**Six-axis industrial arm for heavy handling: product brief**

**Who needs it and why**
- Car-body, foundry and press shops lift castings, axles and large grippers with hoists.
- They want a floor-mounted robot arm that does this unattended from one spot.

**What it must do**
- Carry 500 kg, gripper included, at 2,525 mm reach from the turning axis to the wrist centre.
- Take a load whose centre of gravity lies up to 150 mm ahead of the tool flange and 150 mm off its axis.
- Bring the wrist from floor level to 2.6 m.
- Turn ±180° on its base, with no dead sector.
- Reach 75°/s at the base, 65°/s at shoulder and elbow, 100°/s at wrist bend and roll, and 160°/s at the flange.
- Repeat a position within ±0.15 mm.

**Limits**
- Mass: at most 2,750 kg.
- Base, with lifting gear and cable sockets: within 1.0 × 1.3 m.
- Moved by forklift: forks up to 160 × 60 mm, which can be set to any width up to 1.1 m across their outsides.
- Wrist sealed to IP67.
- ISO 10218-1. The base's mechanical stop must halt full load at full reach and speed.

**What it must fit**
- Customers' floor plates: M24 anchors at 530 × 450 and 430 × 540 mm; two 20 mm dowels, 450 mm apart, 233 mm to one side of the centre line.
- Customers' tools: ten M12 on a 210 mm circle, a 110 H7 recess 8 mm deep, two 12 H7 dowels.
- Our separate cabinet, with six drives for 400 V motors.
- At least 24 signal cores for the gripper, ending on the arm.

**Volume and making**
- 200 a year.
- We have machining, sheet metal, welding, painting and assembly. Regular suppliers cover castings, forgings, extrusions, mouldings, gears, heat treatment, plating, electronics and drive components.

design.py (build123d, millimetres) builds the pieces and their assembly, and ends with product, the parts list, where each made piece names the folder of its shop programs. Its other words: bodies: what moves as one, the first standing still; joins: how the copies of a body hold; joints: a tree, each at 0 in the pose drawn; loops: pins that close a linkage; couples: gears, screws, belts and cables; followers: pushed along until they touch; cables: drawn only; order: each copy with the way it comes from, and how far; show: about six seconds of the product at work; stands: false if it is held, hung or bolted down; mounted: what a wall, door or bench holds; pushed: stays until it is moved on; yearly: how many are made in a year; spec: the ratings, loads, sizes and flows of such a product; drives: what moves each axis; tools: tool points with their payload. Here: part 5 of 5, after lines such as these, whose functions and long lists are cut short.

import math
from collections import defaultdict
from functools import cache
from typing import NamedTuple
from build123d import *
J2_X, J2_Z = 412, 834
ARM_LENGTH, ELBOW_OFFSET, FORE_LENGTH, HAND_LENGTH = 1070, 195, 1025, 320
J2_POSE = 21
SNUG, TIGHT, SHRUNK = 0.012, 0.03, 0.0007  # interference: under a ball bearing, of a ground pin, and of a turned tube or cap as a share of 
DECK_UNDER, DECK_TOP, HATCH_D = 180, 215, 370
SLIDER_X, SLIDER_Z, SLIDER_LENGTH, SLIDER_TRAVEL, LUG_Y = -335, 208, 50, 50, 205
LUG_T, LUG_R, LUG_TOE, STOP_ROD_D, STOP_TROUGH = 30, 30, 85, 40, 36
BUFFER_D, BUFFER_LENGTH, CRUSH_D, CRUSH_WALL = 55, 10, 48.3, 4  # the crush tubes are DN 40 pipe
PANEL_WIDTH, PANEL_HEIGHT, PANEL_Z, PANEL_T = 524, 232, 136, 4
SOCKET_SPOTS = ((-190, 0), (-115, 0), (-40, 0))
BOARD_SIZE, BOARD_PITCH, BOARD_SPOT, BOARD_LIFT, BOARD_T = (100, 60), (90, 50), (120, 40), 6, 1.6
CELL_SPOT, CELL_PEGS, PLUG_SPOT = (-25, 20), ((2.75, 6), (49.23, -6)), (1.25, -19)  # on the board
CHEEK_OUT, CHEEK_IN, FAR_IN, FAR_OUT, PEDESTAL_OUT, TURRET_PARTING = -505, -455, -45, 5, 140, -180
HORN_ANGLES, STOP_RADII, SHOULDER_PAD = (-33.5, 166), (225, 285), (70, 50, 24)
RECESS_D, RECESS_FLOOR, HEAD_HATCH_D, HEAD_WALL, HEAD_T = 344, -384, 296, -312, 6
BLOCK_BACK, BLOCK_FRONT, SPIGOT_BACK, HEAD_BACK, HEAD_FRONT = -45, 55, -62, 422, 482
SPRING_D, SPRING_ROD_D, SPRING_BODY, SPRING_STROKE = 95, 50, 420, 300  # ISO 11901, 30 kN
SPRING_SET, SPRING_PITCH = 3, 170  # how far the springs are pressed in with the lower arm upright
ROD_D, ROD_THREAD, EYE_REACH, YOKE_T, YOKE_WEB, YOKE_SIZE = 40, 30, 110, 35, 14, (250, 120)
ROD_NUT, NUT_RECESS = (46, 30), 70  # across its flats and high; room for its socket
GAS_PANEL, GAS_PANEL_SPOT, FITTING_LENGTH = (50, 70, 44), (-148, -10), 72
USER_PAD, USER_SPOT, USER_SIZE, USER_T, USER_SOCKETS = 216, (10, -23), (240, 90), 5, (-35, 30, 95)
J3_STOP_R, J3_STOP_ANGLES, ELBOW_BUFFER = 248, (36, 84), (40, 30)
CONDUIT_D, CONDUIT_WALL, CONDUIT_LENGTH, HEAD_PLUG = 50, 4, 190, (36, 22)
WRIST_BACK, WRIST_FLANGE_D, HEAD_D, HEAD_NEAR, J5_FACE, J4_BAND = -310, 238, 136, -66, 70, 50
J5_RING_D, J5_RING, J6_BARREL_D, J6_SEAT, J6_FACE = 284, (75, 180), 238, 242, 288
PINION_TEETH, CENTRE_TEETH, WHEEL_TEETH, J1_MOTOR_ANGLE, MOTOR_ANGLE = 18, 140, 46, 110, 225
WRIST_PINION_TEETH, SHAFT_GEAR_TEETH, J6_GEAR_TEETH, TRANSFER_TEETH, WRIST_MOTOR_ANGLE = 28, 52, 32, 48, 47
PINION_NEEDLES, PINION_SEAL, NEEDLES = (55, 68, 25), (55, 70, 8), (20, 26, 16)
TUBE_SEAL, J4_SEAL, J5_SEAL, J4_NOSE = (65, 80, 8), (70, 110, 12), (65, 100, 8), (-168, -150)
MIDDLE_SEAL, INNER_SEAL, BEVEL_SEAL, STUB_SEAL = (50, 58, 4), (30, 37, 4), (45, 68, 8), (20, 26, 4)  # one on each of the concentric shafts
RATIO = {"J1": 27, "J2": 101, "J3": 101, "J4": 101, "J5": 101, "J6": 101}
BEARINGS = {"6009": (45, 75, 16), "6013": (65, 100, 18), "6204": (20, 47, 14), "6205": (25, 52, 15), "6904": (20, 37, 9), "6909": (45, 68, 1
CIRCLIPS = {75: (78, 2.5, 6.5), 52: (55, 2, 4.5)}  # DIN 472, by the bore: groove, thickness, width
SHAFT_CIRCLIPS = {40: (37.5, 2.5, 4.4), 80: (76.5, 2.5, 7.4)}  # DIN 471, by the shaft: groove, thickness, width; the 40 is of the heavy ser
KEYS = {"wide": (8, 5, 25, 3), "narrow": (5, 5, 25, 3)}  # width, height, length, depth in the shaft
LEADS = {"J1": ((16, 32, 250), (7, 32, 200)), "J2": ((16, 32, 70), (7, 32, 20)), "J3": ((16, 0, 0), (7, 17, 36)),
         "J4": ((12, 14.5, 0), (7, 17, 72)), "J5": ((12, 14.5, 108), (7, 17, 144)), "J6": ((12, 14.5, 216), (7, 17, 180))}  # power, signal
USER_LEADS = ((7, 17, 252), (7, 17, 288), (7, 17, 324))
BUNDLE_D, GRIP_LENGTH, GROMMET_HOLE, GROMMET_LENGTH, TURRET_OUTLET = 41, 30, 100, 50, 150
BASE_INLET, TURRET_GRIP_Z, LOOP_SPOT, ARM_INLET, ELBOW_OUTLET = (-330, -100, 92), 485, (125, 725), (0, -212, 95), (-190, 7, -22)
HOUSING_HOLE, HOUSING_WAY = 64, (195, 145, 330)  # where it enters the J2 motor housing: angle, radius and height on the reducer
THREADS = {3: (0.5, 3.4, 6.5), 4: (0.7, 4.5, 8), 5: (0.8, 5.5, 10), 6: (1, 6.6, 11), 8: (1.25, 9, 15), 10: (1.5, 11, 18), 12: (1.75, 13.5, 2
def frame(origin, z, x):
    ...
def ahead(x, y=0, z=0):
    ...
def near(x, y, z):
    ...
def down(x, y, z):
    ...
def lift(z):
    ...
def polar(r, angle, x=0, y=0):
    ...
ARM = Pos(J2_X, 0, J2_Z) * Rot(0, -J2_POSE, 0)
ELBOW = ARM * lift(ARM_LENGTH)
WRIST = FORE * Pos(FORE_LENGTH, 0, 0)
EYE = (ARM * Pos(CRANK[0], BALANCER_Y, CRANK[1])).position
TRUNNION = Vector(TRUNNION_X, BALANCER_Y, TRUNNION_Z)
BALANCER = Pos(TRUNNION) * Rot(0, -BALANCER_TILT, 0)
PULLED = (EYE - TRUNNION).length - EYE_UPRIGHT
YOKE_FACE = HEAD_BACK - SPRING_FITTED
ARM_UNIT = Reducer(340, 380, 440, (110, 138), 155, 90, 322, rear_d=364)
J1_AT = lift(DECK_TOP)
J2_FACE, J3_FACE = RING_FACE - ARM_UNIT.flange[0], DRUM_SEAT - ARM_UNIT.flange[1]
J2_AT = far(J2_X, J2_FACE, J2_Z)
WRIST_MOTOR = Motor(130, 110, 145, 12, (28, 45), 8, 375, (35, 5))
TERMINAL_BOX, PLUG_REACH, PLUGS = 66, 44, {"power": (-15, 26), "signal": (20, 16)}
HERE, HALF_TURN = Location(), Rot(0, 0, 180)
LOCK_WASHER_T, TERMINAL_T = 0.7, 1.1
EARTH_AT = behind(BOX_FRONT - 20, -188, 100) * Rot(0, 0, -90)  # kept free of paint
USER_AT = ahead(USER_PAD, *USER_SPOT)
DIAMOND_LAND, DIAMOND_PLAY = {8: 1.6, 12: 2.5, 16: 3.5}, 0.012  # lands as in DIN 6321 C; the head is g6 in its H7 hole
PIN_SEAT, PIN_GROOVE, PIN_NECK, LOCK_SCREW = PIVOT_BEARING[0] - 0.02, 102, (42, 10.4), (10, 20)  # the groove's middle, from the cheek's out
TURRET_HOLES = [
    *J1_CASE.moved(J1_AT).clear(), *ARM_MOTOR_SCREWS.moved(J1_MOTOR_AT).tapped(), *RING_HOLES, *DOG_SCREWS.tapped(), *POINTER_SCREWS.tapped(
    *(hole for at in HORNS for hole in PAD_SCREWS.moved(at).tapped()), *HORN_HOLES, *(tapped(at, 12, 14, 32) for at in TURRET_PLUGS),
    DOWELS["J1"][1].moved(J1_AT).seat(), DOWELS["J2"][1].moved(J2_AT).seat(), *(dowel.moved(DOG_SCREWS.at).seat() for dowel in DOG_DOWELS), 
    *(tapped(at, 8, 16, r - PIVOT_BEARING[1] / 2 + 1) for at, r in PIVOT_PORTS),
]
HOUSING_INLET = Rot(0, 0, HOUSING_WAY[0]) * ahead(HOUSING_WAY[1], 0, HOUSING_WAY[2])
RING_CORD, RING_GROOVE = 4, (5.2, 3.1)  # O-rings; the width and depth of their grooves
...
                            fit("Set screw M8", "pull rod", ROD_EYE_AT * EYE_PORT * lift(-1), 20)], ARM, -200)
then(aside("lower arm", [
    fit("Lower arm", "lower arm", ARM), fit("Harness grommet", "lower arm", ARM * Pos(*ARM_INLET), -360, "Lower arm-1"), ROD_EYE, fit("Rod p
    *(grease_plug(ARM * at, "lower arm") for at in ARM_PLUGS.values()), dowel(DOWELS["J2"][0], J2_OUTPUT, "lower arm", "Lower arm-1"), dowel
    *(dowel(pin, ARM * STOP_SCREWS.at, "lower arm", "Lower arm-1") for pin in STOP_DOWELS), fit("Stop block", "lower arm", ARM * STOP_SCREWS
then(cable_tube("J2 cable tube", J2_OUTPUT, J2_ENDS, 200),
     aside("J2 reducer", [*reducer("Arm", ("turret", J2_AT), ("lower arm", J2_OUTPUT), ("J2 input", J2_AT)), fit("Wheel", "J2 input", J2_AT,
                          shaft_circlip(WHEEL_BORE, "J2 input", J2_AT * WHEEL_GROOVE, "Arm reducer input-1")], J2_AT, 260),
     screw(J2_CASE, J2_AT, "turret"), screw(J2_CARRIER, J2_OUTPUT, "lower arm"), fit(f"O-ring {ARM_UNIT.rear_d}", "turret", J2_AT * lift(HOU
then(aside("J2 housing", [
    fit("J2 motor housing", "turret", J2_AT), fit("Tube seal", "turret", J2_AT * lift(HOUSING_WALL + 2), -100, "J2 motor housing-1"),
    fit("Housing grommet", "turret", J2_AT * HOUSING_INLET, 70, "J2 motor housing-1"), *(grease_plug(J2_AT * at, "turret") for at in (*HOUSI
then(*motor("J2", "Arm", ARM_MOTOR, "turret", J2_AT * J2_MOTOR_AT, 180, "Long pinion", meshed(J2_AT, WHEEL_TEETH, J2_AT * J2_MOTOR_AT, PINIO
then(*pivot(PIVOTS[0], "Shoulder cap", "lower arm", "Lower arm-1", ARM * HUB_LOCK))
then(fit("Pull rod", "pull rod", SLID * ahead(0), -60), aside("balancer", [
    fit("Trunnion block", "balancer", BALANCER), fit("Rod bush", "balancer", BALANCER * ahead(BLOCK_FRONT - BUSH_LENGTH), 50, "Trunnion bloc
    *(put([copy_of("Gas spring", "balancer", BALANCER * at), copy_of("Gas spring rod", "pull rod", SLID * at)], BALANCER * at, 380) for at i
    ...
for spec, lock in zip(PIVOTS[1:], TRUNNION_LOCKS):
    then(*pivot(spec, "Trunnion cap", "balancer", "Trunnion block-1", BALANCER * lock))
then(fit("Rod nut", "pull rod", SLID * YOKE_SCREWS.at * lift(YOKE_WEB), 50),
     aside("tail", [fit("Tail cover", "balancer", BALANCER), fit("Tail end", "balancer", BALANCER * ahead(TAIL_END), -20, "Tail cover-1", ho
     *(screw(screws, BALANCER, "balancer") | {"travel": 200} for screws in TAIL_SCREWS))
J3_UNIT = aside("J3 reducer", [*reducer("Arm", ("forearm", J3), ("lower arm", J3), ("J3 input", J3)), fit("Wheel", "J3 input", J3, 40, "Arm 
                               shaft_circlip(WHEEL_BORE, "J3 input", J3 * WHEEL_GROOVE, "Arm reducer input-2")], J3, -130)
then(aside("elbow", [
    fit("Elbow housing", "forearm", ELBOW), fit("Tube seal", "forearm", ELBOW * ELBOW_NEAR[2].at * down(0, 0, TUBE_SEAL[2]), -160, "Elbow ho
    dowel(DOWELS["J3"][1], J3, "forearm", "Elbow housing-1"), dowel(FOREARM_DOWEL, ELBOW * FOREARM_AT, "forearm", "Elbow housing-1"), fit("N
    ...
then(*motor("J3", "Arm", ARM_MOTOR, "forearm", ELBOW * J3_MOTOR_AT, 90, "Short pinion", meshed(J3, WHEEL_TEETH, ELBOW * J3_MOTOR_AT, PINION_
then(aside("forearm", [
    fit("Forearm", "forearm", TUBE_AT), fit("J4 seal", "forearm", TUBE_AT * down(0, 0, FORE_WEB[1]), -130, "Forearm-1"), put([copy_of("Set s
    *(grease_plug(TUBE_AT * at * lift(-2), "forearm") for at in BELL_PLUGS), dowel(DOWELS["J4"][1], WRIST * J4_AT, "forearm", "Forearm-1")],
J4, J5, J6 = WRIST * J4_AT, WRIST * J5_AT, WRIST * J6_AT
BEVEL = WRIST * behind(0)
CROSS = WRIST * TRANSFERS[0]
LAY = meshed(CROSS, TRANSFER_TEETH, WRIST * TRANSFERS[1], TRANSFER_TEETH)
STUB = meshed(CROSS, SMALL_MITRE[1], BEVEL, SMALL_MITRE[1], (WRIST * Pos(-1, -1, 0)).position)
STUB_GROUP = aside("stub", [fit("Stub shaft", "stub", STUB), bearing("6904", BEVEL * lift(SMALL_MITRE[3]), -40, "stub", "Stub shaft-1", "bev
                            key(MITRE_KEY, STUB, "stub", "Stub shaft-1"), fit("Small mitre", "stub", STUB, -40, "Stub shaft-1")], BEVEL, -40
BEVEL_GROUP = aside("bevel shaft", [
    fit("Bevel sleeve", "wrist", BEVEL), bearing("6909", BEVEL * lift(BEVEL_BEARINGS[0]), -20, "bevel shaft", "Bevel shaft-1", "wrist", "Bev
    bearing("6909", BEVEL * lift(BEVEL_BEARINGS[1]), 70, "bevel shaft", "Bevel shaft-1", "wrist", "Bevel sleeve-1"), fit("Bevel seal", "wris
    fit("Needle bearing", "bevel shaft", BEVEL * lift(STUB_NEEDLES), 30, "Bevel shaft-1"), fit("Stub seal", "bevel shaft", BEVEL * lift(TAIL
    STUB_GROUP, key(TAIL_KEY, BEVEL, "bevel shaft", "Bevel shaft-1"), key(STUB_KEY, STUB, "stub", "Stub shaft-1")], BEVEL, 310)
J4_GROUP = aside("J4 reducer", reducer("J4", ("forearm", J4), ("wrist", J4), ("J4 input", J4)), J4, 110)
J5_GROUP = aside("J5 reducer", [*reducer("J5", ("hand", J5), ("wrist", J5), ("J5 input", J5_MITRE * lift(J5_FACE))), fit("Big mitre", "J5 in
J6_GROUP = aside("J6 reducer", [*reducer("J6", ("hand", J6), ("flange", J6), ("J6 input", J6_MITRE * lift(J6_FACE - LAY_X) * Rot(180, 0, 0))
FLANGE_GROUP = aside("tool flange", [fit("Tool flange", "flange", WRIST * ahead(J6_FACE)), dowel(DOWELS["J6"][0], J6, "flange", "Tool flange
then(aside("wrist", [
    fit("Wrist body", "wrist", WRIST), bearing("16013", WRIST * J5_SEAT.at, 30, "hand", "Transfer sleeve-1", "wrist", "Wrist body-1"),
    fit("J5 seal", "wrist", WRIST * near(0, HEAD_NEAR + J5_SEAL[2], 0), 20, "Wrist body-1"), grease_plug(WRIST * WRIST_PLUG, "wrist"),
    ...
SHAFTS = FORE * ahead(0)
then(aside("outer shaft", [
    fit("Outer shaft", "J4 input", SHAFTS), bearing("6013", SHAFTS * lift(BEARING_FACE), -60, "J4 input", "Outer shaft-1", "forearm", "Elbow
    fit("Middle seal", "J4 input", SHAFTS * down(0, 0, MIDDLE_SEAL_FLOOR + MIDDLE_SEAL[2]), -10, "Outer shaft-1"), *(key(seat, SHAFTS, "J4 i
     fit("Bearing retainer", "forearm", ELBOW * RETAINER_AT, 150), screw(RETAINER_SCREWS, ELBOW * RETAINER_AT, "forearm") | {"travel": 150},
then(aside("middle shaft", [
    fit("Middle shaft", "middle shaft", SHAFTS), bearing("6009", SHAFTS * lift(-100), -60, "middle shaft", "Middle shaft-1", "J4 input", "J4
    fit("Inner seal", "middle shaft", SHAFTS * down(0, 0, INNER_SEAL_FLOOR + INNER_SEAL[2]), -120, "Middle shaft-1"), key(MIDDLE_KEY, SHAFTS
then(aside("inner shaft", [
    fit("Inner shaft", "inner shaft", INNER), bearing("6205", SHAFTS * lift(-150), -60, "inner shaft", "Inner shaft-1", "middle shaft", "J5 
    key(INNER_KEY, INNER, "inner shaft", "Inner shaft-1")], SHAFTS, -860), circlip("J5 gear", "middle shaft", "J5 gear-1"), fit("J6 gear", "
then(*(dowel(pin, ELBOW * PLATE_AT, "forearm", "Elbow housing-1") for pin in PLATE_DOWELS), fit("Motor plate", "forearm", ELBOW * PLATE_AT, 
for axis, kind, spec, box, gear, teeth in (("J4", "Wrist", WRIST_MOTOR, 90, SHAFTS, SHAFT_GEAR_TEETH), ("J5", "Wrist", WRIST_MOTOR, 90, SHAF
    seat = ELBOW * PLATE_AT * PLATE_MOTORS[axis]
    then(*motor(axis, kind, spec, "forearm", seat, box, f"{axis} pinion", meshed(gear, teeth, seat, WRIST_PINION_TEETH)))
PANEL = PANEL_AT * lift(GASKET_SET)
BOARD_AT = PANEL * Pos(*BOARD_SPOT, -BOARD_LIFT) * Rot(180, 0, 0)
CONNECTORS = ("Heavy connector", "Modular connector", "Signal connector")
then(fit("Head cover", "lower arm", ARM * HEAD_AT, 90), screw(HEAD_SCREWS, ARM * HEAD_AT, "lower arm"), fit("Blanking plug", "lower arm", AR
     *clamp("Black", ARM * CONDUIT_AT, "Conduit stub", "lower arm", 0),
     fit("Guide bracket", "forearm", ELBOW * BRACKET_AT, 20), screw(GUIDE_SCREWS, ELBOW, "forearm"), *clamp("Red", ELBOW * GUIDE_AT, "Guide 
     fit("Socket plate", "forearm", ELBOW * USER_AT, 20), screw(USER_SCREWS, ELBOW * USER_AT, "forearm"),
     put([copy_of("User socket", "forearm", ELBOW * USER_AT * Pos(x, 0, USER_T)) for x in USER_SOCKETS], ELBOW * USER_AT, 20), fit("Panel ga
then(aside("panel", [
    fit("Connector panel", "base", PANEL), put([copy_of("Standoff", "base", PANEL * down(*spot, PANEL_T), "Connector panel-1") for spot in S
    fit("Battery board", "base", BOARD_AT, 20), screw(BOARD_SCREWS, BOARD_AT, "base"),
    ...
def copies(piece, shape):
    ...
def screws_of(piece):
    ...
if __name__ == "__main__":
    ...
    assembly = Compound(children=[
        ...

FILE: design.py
        *copies("Bearing 6904 inner ring", make_ring("6904", False)),  # Bearing 6904 inner ring
        *copies("Bearing 6904 outer ring", make_ring("6904", True)),  # Bearing 6904 outer ring
        *copies("Narrow key", make_key("narrow")),  # Narrow key
        *copies("Bearing 6909 inner ring", make_ring("6909", False)),  # Bearing 6909 inner ring
        *copies("Bearing 6909 outer ring", make_ring("6909", True)),  # Bearing 6909 outer ring
        *copies("Needle bearing", make_bush(*NEEDLES, tight=TIGHT)),  # Needle bearing
        *copies("Wide key", make_key("wide")),  # Wide key
        *copies("O-ring 195", make_o_ring(195)),  # O-ring 195
        *copies("O-ring 182", make_o_ring(182)),  # O-ring 182
        *copies("O-ring 120", make_o_ring(120)),  # O-ring 120
        *copies("Bearing 6013 inner ring", make_ring("6013", False)),  # Bearing 6013 inner ring
        *copies("Bearing 6013 outer ring", make_ring("6013", True)),  # Bearing 6013 outer ring
        *copies("Bearing 16013 inner ring", make_ring("16013", False)),  # Bearing 16013 inner ring
        *copies("Bearing 16013 outer ring", make_ring("16013", True)),  # Bearing 16013 outer ring
        *copies("Bearing 6204 inner ring", make_ring("6204", False)),  # Bearing 6204 inner ring
        *copies("Bearing 6204 outer ring", make_ring("6204", True)),  # Bearing 6204 outer ring
        *copies("Washer", make_washer()),  # Washer
        *copies("Bearing 6009 inner ring", make_ring("6009", False)),  # Bearing 6009 inner ring
        *copies("Bearing 6009 outer ring", make_ring("6009", True)),  # Bearing 6009 outer ring
        *copies("Bearing 6205 inner ring", make_ring("6205", False)),  # Bearing 6205 inner ring
        *copies("Bearing 6205 outer ring", make_ring("6205", True)),  # Bearing 6205 outer ring
        *copies("Blanking plug", make_blanking_plug()),  # Blanking plug
        *copies("User socket", make_user_socket()),  # User socket
        *copies("Standoff", make_standoff()),  # Standoff
        *copies("Heavy connector", make_heavy_connector()),  # Heavy connector
        *copies("Modular connector", make_heavy_connector()),  # Modular connector
        *copies("Signal connector", make_heavy_connector()),  # Signal connector
        *screws_of("Countersunk screw M5x12"),  # Countersunk screw M5x12
        *screws_of("Countersunk screw M5x20"),  # Countersunk screw M5x20
        *screws_of("Countersunk screw M12x35"),  # Countersunk screw M12x35
        *screws_of("Screw M4x10"),  # Screw M4x10
        *screws_of("Screw M6x12"),  # Screw M6x12
        *screws_of("Screw M6x20"),  # Screw M6x20
        *screws_of("Screw M6x25"),  # Screw M6x25
        *screws_of("Screw M6x55"),  # Screw M6x55
        *screws_of("Screw M6x80"),  # Screw M6x80
        *screws_of("Screw M8x20"),  # Screw M8x20
        *screws_of("Screw M8x25"),  # Screw M8x25
        *screws_of("Screw M8x30"),  # Screw M8x30
        *screws_of("Screw M8x35"),  # Screw M8x35
        *screws_of("Screw M8x60"),  # Screw M8x60
        *screws_of("Screw M10x25"),  # Screw M10x25
        *screws_of("Screw M10x45"),  # Screw M10x45
        *screws_of("Screw M10x100"),  # Screw M10x100
        *screws_of("Screw M12x35"),  # Screw M12x35
        *screws_of("Screw M12x40"),  # Screw M12x40
        *screws_of("Screw M12x45"),  # Screw M12x45
        *screws_of("Screw M12x50"),  # Screw M12x50
        *screws_of("Screw M12x130"),  # Screw M12x130
        *screws_of("Screw M16x40"),  # Screw M16x40
        *screws_of("Screw M16x50"),  # Screw M16x50
        *screws_of("Screw M16x80"),  # Screw M16x80
        *screws_of("Screw M16x100"),  # Screw M16x100
        *screws_of("Screw M16x160"),  # Screw M16x160
        *screws_of("Screw M20x180"),  # Screw M20x180
        *screws_of("Button screw M3x6"),  # Button screw M3x6
        *screws_of("Button screw M5x10"),  # Button screw M5x10
        *screws_of("Button screw M5x12"),  # Button screw M5x12
        *screws_of("Button screw M6x12"),  # Button screw M6x12
        *screws_of("Button screw M6x16"),  # Button screw M6x16
        *screws_of("Button screw M8x16"),  # Button screw M8x16
    ])


# ======================================================================== The product

RED, BLACK, GREY = "#c43a4e paint", "black paint", "#55575a paint"
IRON, GEAR_STEEL, SHAFT_STEEL, ALUMINIUM, SHEET, ACETAL = "ductile iron", "case-hardening steel 16MnCr5", "alloy steel 42CrMo4", "aluminium 6061-T6", "mild steel S235", "acetal (POM)"
MADE = (
    (IRON, BLACK, ("Base", "Fork bracket", "Left fork bracket")),
    (IRON, RED, ("Turret", "J2 motor housing", "Lower arm", "Elbow housing", "Forearm", "Wrist body", "Tilting housing")),
    (GEAR_STEEL, "steel", ("Long pinion", "Short pinion", "Centre gear", "Wheel", "J4 pinion", "J5 pinion", "J6 pinion", "J4 gear", "J5 gear", "J6 gear", "Transfer gear", "Small mitre", "Big mitre", "Bevel shaft")),
    (SHAFT_STEEL, "steel", ("Outer shaft", "Middle shaft", "Inner shaft", "Stub shaft", "Pivot pin", "Rod pin", "Stop rod")),
    (SHAFT_STEEL, "chrome", ("Pull rod",)),
    (SHAFT_STEEL, "blackened steel", ("Tool flange", "Yoke", "Rod eye", "Stop dog")),
    ("steel C45", "steel", ("Bevel sleeve", "Transfer sleeve", "J1 cable tube", "J2 cable tube", "J3 cable tube", "Long guard", "Short guard")),
    ("steel C45", RED, ("Trunnion block", "Spring block", "Stop block", "J5 cover")),
    ("steel C45", "blackened steel", ("Stop slider",)),
    (ALUMINIUM, RED, ("Motor plate", "Oval cover", "Red clamp", "Guide ring")),
    (ALUMINIUM, BLACK, ("Black clamp", "Conduit stub")),
    (ALUMINIUM, GREY, ("Shoulder cap", "Trunnion cap")),
    (SHEET, RED, ("Tie plate", "Tail cover", "Tail end", "Head cover", "Socket plate", "Guide bracket")),
    (SHEET, BLACK, ("Bottom cover", "Side cover", "Box cover", "Connector panel", "Zero pointer")),
    (SHEET, "steel", ("Bearing retainer", "Sleeve shim", "End washer")),
    (SHEET, "zinc steel", ("Crush tube",)),
    (ACETAL, "white plastic", ("Tube liner",)),
    ("rubber NBR", "black rubber", ("Panel gasket",)),
    ("FR4", "green paint", ("Battery board",)),
)
PIECES = {name: {"folder": name.lower().replace(" ", "_").removeprefix("red_").removeprefix("black_"), "material": material, "finish": finish} for material, finish, names in MADE for name in names}

def threads(holes, pitch=None):
    return [{"male": False, "d": h.tap, "pitch": pitch or THREADS[h.tap][0], "from": spot_of(h.at), "to": spot_of(h.at * lift(-h.thread))} for h in holes if h.tap]


def male(d, pitch, z0, z1):
    return {"male": True, "d": d, "pitch": pitch, "from": [0, 0, z0], "to": [0, 0, z1]}


def buy(piece, name, finish="steel", material="steel", **more):
    PIECES[piece] = {"bought": name, "finish": finish, "material": material, **more}


PIECES["Pull rod"]["threads"] = [male(ROD_THREAD, ROD_PITCH, *length) for length in ROD_THREADS]
PIECES["Rod eye"]["threads"] = threads(EYE_HOLES, ROD_PITCH) + threads(EYE_PORT_HOLES)
MOTOR_DATA = {"J1": (7.5, 48, 26, 40), "Arm": (9, 57, 30, 48), "Wrist": (4.5, 21, 14, 22), "J6": (3.4, 16, 11, 17)}
# The arm's unit is of the size that is sold as 9000 N m at 15 rpm (flange 440). For the same life that is 10000 at 10 rpm, and J2 and J3 average less.
# The controller plans their moves within 22500, that size's limit in starting and stopping. The drives' peak is for an emergency stop, where it bears 45000.
REDUCER_TORQUE = {"J1": 8800, "Arm": 10000, "J4": 3100, "J5": 3100, "J6": 1600}
for kind, (kw, torque, amps, kg) in MOTOR_DATA.items():
    for part, share in (("", 0.58), (" rotor", 0.24), (" brake", 0.15), (" encoder", 0.03)):
        buy(f"{kind} motor{part}", f"AC servo motor 400 V {kw} kW {torque} N m {amps} A with shaft oil seal, 24 V brake, absolute encoder and thermal protector", "steel" if part == " rotor" else GREY, grams=round(1000 * kg * share))
for kind in ("Wrist", "J6"):
    PIECES[f"{kind} motor rotor"]["threads"] = threads(centre_holes(WRIST_MOTOR))
for kind, torque in REDUCER_TORQUE.items():
    ratio, rating = "J2" if kind == "Arm" else kind, "hollow shaft, " * bool(UNITS[kind].shaft.inside) + f"{torque} N m" + " at 10 rpm" * (kind == "Arm")
    unit = UNITS[kind]
    for part, kg, holes in zip(("case", "carrier", "input"), unit.kg, (unit.case_holes, unit.carrier_holes, ())):
        finish = "steel" if part == "input" else RED if kind in ("Arm", "J5", "J6") else "blackened steel"
        buy(f"{kind} reducer {part}", f"cycloidal reducer {RATIO[ratio]}:1 with main bearings, {rating}", finish, grams=round(1000 * kg), threads=threads(holes))
for bore in (ARM_UNIT.rear_d, *(unit.sizes.ring_d for unit in UNITS.values())):
    PIECES[f"O-ring {bore}"] = {"bought": f"ORING {bore}x{RING_CORD}"}
for size, (bore, d, width) in BEARINGS.items():
    for ring in ("inner", "outer"):
        buy(f"Bearing {size} {ring} ring", f"BEARING {size}" if size == "6204" else f"{'sealed, greased spherical roller' if size.startswith('BS2') else 'sealed ball' if size in ('6009', '6013', '6205') else 'ball'} bearing {size}, {bore} x {d} x {width}")
PAINTED = {(16, 40), (5, 12), (5, 10), (8, 20), (12, 10), (10, 45), (12, 45)}
for piece, (head, m, length) in {**SCREW_SIZES, "Grease plug": ("ISO4026", 12, 10), "Drain plug": ("ISO4026", 16, 16), "Set screw M10": ("ISO4026", *LOCK_SCREW), "Set screw M8": ("ISO4026", 8, 12), "Set screw M6": ("ISO4026", 6, 10)}.items():
    PIECES[piece] = {"bought": f"{head} M{m}x{length}", "finish": RED if head == "ISO10642" or (m, length) in PAINTED else "blackened steel"}
for piece, (shaft, d, width) in (("J1 tube seal", (110, 130, 12)), ("Tube seal", TUBE_SEAL), ("J4 seal", J4_SEAL), ("J5 seal", J5_SEAL), ("Pinion seal", PINION_SEAL),
                                 ("Middle seal", MIDDLE_SEAL), ("Inner seal", INNER_SEAL), ("Bevel seal", BEVEL_SEAL), ("Stub seal", STUB_SEAL)):
    buy(piece, f"radial shaft seal {shaft} x {d} x {width} FKM", "black rubber", "rubber FKM")
for d in (8, 16):
    buy(f"Dowel {d}", f"hardened dowel pin ISO 8734, {d} m6 x {2 * d}")
for d in DIAMOND_LAND:
    buy(f"Diamond pin {d}", f"hardened diamond locating pin, shank {d} m6, head {d} g6, {2 * d} long")
for bore, (_, t, _) in CIRCLIPS.items():
    buy(f"Circlip {bore}", f"circlip for bores DIN 472, {bore} x {t}", "blackened steel", "spring steel", flexible=True)
for d, (_, t, _) in SHAFT_CIRCLIPS.items():
    buy(f"Shaft circlip {d}", f"circlip for shafts DIN 471, {d} x {t}", "blackened steel", "spring steel", flexible=True)
for kind, (width, height, length, _) in KEYS.items():
    buy(f"{kind.title()} key", f"parallel key DIN 6885 A {width} x {height} x {length}")
for piece, finish, grams, holes in (("Gas spring", "blackened steel", 14000, SPRING_HOLES), ("Gas spring rod", "chrome", 5000, PISTON_HOLES)):
    buy(piece, f"nitrogen gas spring 30 kN, stroke {SPRING_STROKE}", finish, grams=grams, threads=threads(holes))
buy("Washer", "washer DIN 9021 M6, 6.4 x 18 x 1.6")
buy("Lock washer", f"serrated lock washer DIN 6798 A M6, 6.4 x 11 x {LOCK_WASHER_T}")
buy("Earth lug", "ring cable lug DIN 46234 6-10, tinned", material="copper")
PIECES["Socket plate"]["threads"] = threads(BLANKS["socket plate"].holes, 1.5)
buy("Gas fitting", "gas spring port adapter M10, long, for micro hose", "zinc steel", threads=[male(10, 1.5, 0, -8)])
buy("Gas panel", "control panel for linked gas springs, 250 bar, with gauge, charging valve, bleed valve and burst disc", GREY, "aluminium", grams=500)
buy("Rod nut", f"self-locking nut DIN 985 M{ROD_THREAD}x{ROD_PITCH}, class 10", "zinc steel", threads=[male(ROD_THREAD, ROD_PITCH, 0, ROD_NUT[1]) | {"male": False}])
buy("Pinion bearing", "needle roller bearing NK55/25, 55 x 68 x 25")
buy("Rod bush", f"plain bearing bush {ROD_D} x {BUSH} x {BUSH_LENGTH}, PTFE lined", "bronze", "phosphor bronze")
buy("Needle bearing", "drawn cup needle bearing HK2016, 20 x 26 x 16")
for piece, hole in (("Base grommet", GROMMET_HOLE), ("Turret grommet", TURRET_OUTLET), ("Housing grommet", HOUSING_HOLE), ("Harness grommet", GROMMET_HOLE), ("Loop sleeve", CONDUIT_D)):
    buy(piece, f"split cable clamp and grommet for a hole of {hole}", "black rubber", "rubber NBR")
buy("Stop buffer", f"polyurethane spring {BUFFER_D} x {STOP_ROD_D} x {BUFFER_LENGTH}", "white plastic", "TPU")
buy("Shoulder pad", "polyurethane bumper {} x {} x {} on a steel back".format(*SHOULDER_PAD), "#3a3a3a plastic", "TPU")
buy("Elbow pad", "polyurethane bumper {} x {} with a stud M10".format(*ELBOW_BUFFER), "#b8b8b8 plastic", "TPU", threads=[male(10, 1.5, 0, -14)])
for piece, insert in zip(CONNECTORS, ("insert, 690 V, 6 x 100 A and 6 x 16 A", "modules, 690 V, 4 x 70 A, 9 x 40 A and 12 x 10 A", "insert, 250 V, 108 x 10 A for 0.14 to 2.5 mm2")):
    buy(piece, f"heavy duty connector 24B, bulkhead housing with keyed {insert}", GREY, "aluminium", grams=350)
buy("User socket", "keyed circular socket M23, 12 pins", RED, "zinc", grams=60, threads=[male(20, 1.5, 0, -8)])
buy("Blanking plug", "blanking plug M32x1.5", "#c43a4e plastic", "PA6", threads=[male(32, 1.5, 0, -8)])
PIECES["Standoff"] = {"bought": f"STANDOFF M3x{BOARD_LIFT + PANEL_T}"}  # self-clinching: pressed into a hole of its own size


def hinge(name, on, moves, place, **more):
    return {"name": name, "type": "hinge", "on": on, "moves": moves, "at": spot_of(place), "axis": way_of(place), **more}


def spinner(body, on, place):
    return hinge(body, on, body, place)


def couple(follows, drive, ratio, follower, driver, **more):
    return {"follows": follows, "drive": drive, "ratio": round(ratio, 6), "between": [follower, driver], **more}


AXES = {
    "J1": ("base", "turret", J1_AT, (-180, 180), 75),
    "J2": ("turret", "lower arm", near(J2_X, J2_FACE, J2_Z), (-90 - J2_POSE, 50 - J2_POSE), 65),
    "J3": ("lower arm", "forearm", ELBOW * near(0, J3_FACE, 0), (-70, 165), 65),
    "J4": ("forearm", "wrist", WRIST * ahead(WRIST_BACK), (-360, 360), 100),
    "J5": ("wrist", "hand", WRIST * near(0, J5_FACE, 0), (-120, 120), 100),
    "J6": ("hand", "flange", WRIST * ahead(J6_FACE), (-360, 360), 160),
}
# The bevel and middle shafts are keyed together and turn as one, as do the stub and the inner shaft, and the cross shaft and its mitre, which a screw clamps to it.
JOINTS = [
    *(hinge(axis, on, moves, place, range=list(limits)) for axis, (on, moves, place, limits, *_) in AXES.items()),
    spinner("J1 input", "turret", J1_AT), spinner("J2 input", "turret", J2_AT), spinner("J3 input", "forearm", J3), spinner("J4 input", "forearm", SHAFTS),
    spinner("J5 input", "hand", J5), spinner("bevel shaft", "wrist", BEVEL), spinner("middle shaft", "forearm", BEVEL),
    spinner("J6 input", "hand", WRIST * ahead(J6_FACE)), spinner("lay shaft", "hand", LAY), spinner("cross shaft", "hand", CROSS),
    spinner("cross mitre", "wrist", CROSS), spinner("stub", "wrist", BEVEL), spinner("inner shaft", "forearm", BEVEL),
    *(spinner(f"{axis} rotor", "turret" if axis in ("J1", "J2") else "forearm", MOTORS[axis][3]) for axis in AXES),
    hinge("balancer", "turret", "balancer", near(*TRUNNION)),
    {"name": "pull rod", "type": "slide", "on": "balancer", "moves": "pull rod", "at": spot_of(BALANCER), "axis": way_of(BALANCER * ahead(0)), "range": [round(-SPRING_SET - PULLED, 1), round(SPIGOT_BACK - YOKE_FACE - PULLED, 1)]},
    {"name": "J1 stop", "type": "slide", "on": "base", "moves": "stop slider", "at": spot_of(STOP_AT), "axis": [0, 1, 0], "range": [-SLIDER_TRAVEL, SLIDER_TRAVEL]},
]
ARM_STAGE, WRIST_STAGE = WHEEL_TEETH / PINION_TEETH, SHAFT_GEAR_TEETH / WRIST_PINION_TEETH
STAGE = {"J1": CENTRE_TEETH / PINION_TEETH, "J2": ARM_STAGE, "J3": ARM_STAGE, "J4": WRIST_STAGE, "J5": WRIST_STAGE, "J6": J6_GEAR_TEETH / WRIST_PINION_TEETH}
EFFICIENCY, OVERLOAD = 0.8, 2.5
COUPLES = [
    couple("J1 input", "J1", -RATIO["J1"], "J1 reducer input-1", "J1 reducer carrier-1", unit=True),
    couple("J1 rotor", "J1 input", -STAGE["J1"], MOTORS["J1"][2], "Centre gear-1"),
    couple("J2 input", "J2", -RATIO["J2"], "Arm reducer input-1", "Arm reducer carrier-1", unit=True),
    couple("J2 rotor", "J2 input", -ARM_STAGE, MOTORS["J2"][2], "Wheel-1"),
    couple("J3 input", "J3", RATIO["J3"], "Arm reducer input-2", "Arm reducer carrier-2", unit=True),
    couple("J3 rotor", "J3 input", -ARM_STAGE, MOTORS["J3"][2], "Wheel-2"),
    couple("J4 input", "J4", RATIO["J4"], "J4 reducer input-1", "J4 reducer carrier-1", unit=True),
    couple("J4 rotor", "J4 input", WRIST_STAGE, MOTORS["J4"][2], "J4 gear-1"),
    couple("J5 input", "J5", RATIO["J5"], "J5 reducer input-1", "J5 reducer carrier-1", unit=True),
    couple("bevel shaft", "J5 input", 1 / RATIO["J5"] - 1, "Bevel shaft-1", "Big mitre-1"),  # the mitres are 1:1, but the J5 input is counted on the hand, which itself turns
    couple("J5 rotor", "middle shaft", -WRIST_STAGE, MOTORS["J5"][2], "J5 gear-1"),
    couple("J6 input", "J6", RATIO["J6"], "J6 reducer input-1", "J6 reducer carrier-1", unit=True),
    couple("lay shaft", "J6 input", -1, "Small mitre-4", "Small mitre-2"),
    couple("cross shaft", "lay shaft", -1, "Transfer gear-1", "Transfer gear-2"),
    couple("stub", "cross mitre", -1, "Small mitre-1", "Small mitre-3"),
    couple("J6 rotor", "inner shaft", -STAGE["J6"], MOTORS["J6"][2], "J6 gear-1"),
]


def keyed(driver, driven, place, seat):
    """A key that carries the drive across a joint, so that the motor turns with both."""
    return {"between": [driver, driven], "type": "slot", "at": spot_of(place * Pos(seat.d / 2, 0, seat.z)), "axis": way_of(place), "along": way_of(place * ahead(0))}


LOOPS = [
    {"between": ["pull rod", "lower arm"], "at": spot_of(Pos(EYE)), "axis": [0, 1, 0]},
    keyed("bevel shaft", "middle shaft", BEVEL, TAIL_KEY), keyed("cross shaft", "cross mitre", CROSS, MITRE_KEY), keyed("stub", "inner shaft", STUB, STUB_KEY),
]


def station(body, link, point, heading, side=(1, 0, 0)):
    """A place on the harness's way; its cables lie round it."""
    heading, side = Vector(heading).normalized(), Vector(side)
    return body, link * frame(point, heading, side - heading * side.dot(heading))


def cable(lead, connector, pin, way, end):
    """From a pin (x, y) of one of the base's connectors, at its spot in the bundle, to its plug."""
    (d, *spot), start = lead, PANEL * down(SOCKET_SPOTS[connector][0] + pin[0], pin[1], PANEL_T - 18)
    through = [("base", start), *((body, at * Pos(*polar(*spot))) for body, at in way), end]
    return {"d": d, "finish": "black rubber", "through": [[body, spot_of(at), way_of(at)] for body, at in through]}


def gripped(body, link, middle, heading, length, side=(1, 0, 0)):
    """Both ends of a grommet or clamp."""
    return [station(body, link, Vector(middle) + Vector(heading) * (end * length / 2), heading, side) for end in (-1, 1)]


# The harness runs along the axes of J1, J2 and J3, so it only twists there, and it is gripped on each side of them
# Free between the grips: 1400 for J1's 180 degrees each way, most of it a slack loop in the base; 550 for J2's 70 each way; 1450 for J3's 118 each way.
# It is laid straight at the middle of each range, so it twists by 130 degrees a metre at most. It stays a round bundle of 41 in liners of 55, and in the arm's head in a way 56 deep and 84 wide.
BASE_LOOP = (((-100, -150, 85), (1, -0.2, 0)), ((90, -140, 80), (1, 0.35, 0)), ((205, 15, 80), (0, 1, 0)), ((110, 172, 80), (-1, 0, 0)), ((12, 90, 82), (-0.2, -1, 0)))
THROUGH_J1 = [*gripped("base", HERE, BASE_INLET, (1, 0, 0), GRIP_LENGTH, (0, 1, 0)), *(station("base", HERE, point, way, (-way[1], way[0], 0)) for point, way in BASE_LOOP),
              station("base", HERE, (0, 0, DECK_UNDER), (0, 0, 1)), *gripped("turret", HERE, (0, 0, TURRET_GRIP_Z), (0, 0, 1), GRIP_LENGTH)]
BACK = (-1, 0, 0)
HEAD_BEND = (RECESS_FLOOR + HEAD_T + 26, 58)  # where the bundle turns into the J3 cable tube: its y before that, and its radius
THROUGH_J2 = [*THROUGH_J1, *gripped("turret", HERE, (LOOP_SPOT[0], FAR_OUT + CLAMP_HEIGHT / 2, LOOP_SPOT[1]), (0, 0, 1), CLAMP_WIDTH), station("turret", HERE, (130, 130, 880), (0.15, 1, 0.5)),
              *gripped("turret", J2_AT * HOUSING_INLET, (0, 0, 0), (0, 0, -1), GROMMET_LENGTH, (0, -1, 0)),
              *(station("lower arm", J2_OUTPUT, (0, 0, z), (0, 0, -1), BACK) for z in (J2_ENDS[1], J2_ENDS[0])), *gripped("lower arm", ARM, ARM_INLET, (0, 0, 1), GROMMET_LENGTH, BACK)]
THROUGH_J3 = [*THROUGH_J2, station("lower arm", ARM, (60, -325, 520), (0, -0.1, 1), BACK), station("lower arm", ARM, (0, -336, 890), (0, -0.05, 1), BACK),
              station("lower arm", ELBOW, (0, HEAD_BEND[0], -HEAD_BEND[1]), (0, 0, 1), BACK), *(station("lower arm", ELBOW, (0, y, 0), (0, 1, 0), BACK) for y in (sum(HEAD_BEND), J3_ENDS[1]))]
TO_MOTORS = [*THROUGH_J3, station("forearm", ELBOW, (-64, 18, 6), BACK, (0, -1, 0)), *gripped("forearm", ELBOW, ELBOW_OUTLET, BACK, GROMMET_LENGTH, (0, -1, 0))]
MOTOR_WAYS = {
    "J1": [*THROUGH_J1, station("turret", HERE, (80, 100, 630), (0.3, 0.6, 0.8))],
    "J2": [*THROUGH_J1, station("turret", HERE, (45, 62, 605), (0.5, 0.7, 0.55)), station("turret", HERE, (130, 230, 700), (0.2, 1, 0.5)), station("turret", HERE, (175, 400, 770), (0.2, 1, 0.1))],
    "J3": [*TO_MOTORS, station("forearm", ELBOW, (-285, 55, -115), (0.1, 0.6, -1), (0, -1, 0)), station("forearm", ELBOW, (-160, 150, -195), (1, 0.5, -0.1), (0, -1, 0))],
    "J4": TO_MOTORS,
    "J5": TO_MOTORS,
    "J6": [*TO_MOTORS, station("forearm", ELBOW, (-300, 125, -10), (-0.2, 1, 0.6), BACK), station("forearm", ELBOW, (-275, 175, 170), (0.1, -0.1, 1), BACK)],
}
CABLES = [cable(lead, connector, (x, 18 * n - 45), way, (way[-1][0], MOTORS[axis][4] * Pos(0, PLUGS[kind][0])))
          for n, (axis, way) in enumerate(MOTOR_WAYS.items()) for kind, lead, connector, x in zip(PLUGS, LEADS[axis], (0 if axis in ("J2", "J3") else 1, 2), (0, -8))]
CABLES += [cable(lead, 2, (8, 20 * n - 20), [*THROUGH_J3, station("forearm", ELBOW, (64, 16, -4), (1, 0.2 * n, -0.1), (0, 1, 0))], ("forearm", ELBOW * USER_AT * Pos(x, 0, USER_T - 8)))
           for n, (lead, x) in enumerate(zip(USER_LEADS, USER_SOCKETS))]
BATTERY_LEAD = BOARD_AT * Pos(*PLUG_SPOT, BOARD_T + 7), PANEL * frame((20, 45, -55), (-1, 0, 0), (0, 1, 0)), PANEL * Pos(SOCKET_SPOTS[2][0] + 8, 48, PANEL_T - 18)
EARTH_LEAD = PANEL * down(SOCKET_SPOTS[0][0], 50, PANEL_T - 18), EARTH_AT * down(-44, 0, 32), EARTH_AT * lift(LOCK_WASHER_T) * TERMINAL_MOUTH * Rot(180, 0, 0)
CABLES += [{"d": 5, "finish": finish, "through": [["base", spot_of(at), way_of(at)] for at in way]} for finish, way in (("black rubber", BATTERY_LEAD), ("green plastic", EARTH_LEAD))]
# A hose from each gas spring to the panel keeps both at one pressure, and they are charged, read and bled there
HOSE_START, HOSE_END = HEAD_BACK + FITTING_LENGTH, GAS_PANEL_SPOT[0] + GAS_PANEL[0] / 2
HOSES = ((ahead(HOSE_START, -SPRING_PITCH / 2), near(HEAD_FRONT + 36, HOSE_END, -8)),
         (ahead(HOSE_START, SPRING_PITCH / 2), frame((522, 70, 35), (0, -0.6, 0.8), (1, 0, 0)), near(502, 0, 62), near(HEAD_FRONT + 28, HOSE_END, 16)))
CABLES += [{"d": 5, "finish": "black rubber", "through": [["balancer", spot_of(BALANCER * at), way_of(BALANCER * at)] for at in way]} for way in HOSES]


def drive(axis):
    """What the motor gives through its gearing, but no more than the reducer bears."""
    motor_case, rotor, *_ = MOTORS[axis]
    geared = MOTOR_DATA[motor_case.split()[0]][1] * STAGE[axis] * RATIO[axis] * EFFICIENCY
    rated = min(int(geared // 10 * 10), REDUCER_TORQUE.get(axis, REDUCER_TORQUE["Arm"]))
    also = {"J5": {"with": "J4"}, "J6": {"with": "J5"}}.get(axis, {})  # the J6 motor turns with J4 as well
    return {"joint": axis, "by": [motor_case, rotor], "rated": rated, "peak": OVERLOAD * rated, "speed": AXES[axis][-1], "brake": True, **also}


CYCLE = (((-35, -62, -5, 0, -44, 0), 1.4), ((-35, -30, 5, 0, -86, 90), 0.9), ((60, -30, 5, 90, 45, 180), 1.6), ((60, -55, 30, 0, -60, 60), 1.1), ((0, 0, 0, 0, 0, 0), 1.0))

product = {
    "name": "Six-axis industrial robot, 500 kg payload",
    "yearly": 200,
    "pieces": PIECES,
    "bodies": dict(BODIES),
    "joins": JOINS,
    "joints": JOINTS,
    "couples": COUPLES,
    "loops": LOOPS,
    # Past 172 degrees the dog takes the slider along, so that J1 reaches 180 either way; the buffers begin at 180.8.
    "followers": [{"joint": "J1 stop", "between": ["Stop slider-1", "Stop dog-1"], "pushed": True}],
    "drives": [drive(axis) for axis in AXES],
    "tools": [{"on": "Tool flange-1", "at": spot_of(WRIST * Pos(HAND_LENGTH, 0, 0)), "payload_kg": 500}],
    # The cabinet stands apart. It takes 3 x 380 V, 15 kVA, and holds the main breaker, the fuses, the six drives, the brake outputs and the two-channel stop circuit, which cuts the drives and drops the brakes.
    # Rail 540 V DC link, from the cabinet's rectifier, 28 A: drives 1 to 6 feed motors J1 to J6 (rated 26, 30, 30, 14, 14, 11 A; peak 65, 75, 75, 35, 35, 28 A).
    #   J2 and J3 go through the 100 A contacts of connector 1, J1 through the 70 A and J4 to J6 through the 40 A contacts of connector 2.
    #   Each has a screened torsion cable for 90 C: 6 mm2 for J1 to J3 and 2.5 mm2 for J4 to J6, which bear 31 and 18 A for good in a bundle of six.
    # Rail 24 V, from the cabinet's supply, 10 A: brake outputs 1 to 6 (1.5 A each) reach the brakes on the small contacts of those connectors and a pair in those cables.
    # Rail 5 V, from each drive, 0.3 A: encoder and winding temperature inputs 1 to 6, through 48 contacts of connector 3 and one signal cable to each motor.
    # Rail 3.6 V, from the lithium cell on the battery board, under 1 mA: through a fuse, and a diode for each encoder, to connector 3, to keep the turns counted.
    # User lines, 32 cores of 0.2 mm2, 24 V 2 A from the cabinet's I/O: 32 more contacts of connector 3, and three cables to the sockets on the elbow.
    # Earth, from connector 1: a lead of 10 mm2 to the base's own screw, and a core in each power cable to its motor and so to the link that carries it.
    "cables": CABLES,
    "order": ORDER,
    "show": [{"move": dict(zip(AXES, angles)), "seconds": seconds} for angles, seconds in CYCLE],
    "stands": False,
    "mounted": ["Base-1"],
    "spec": {"volts": 400, "grams": 2450000, "mates": [["Tool flange-1", "PCD 210"]]},
}
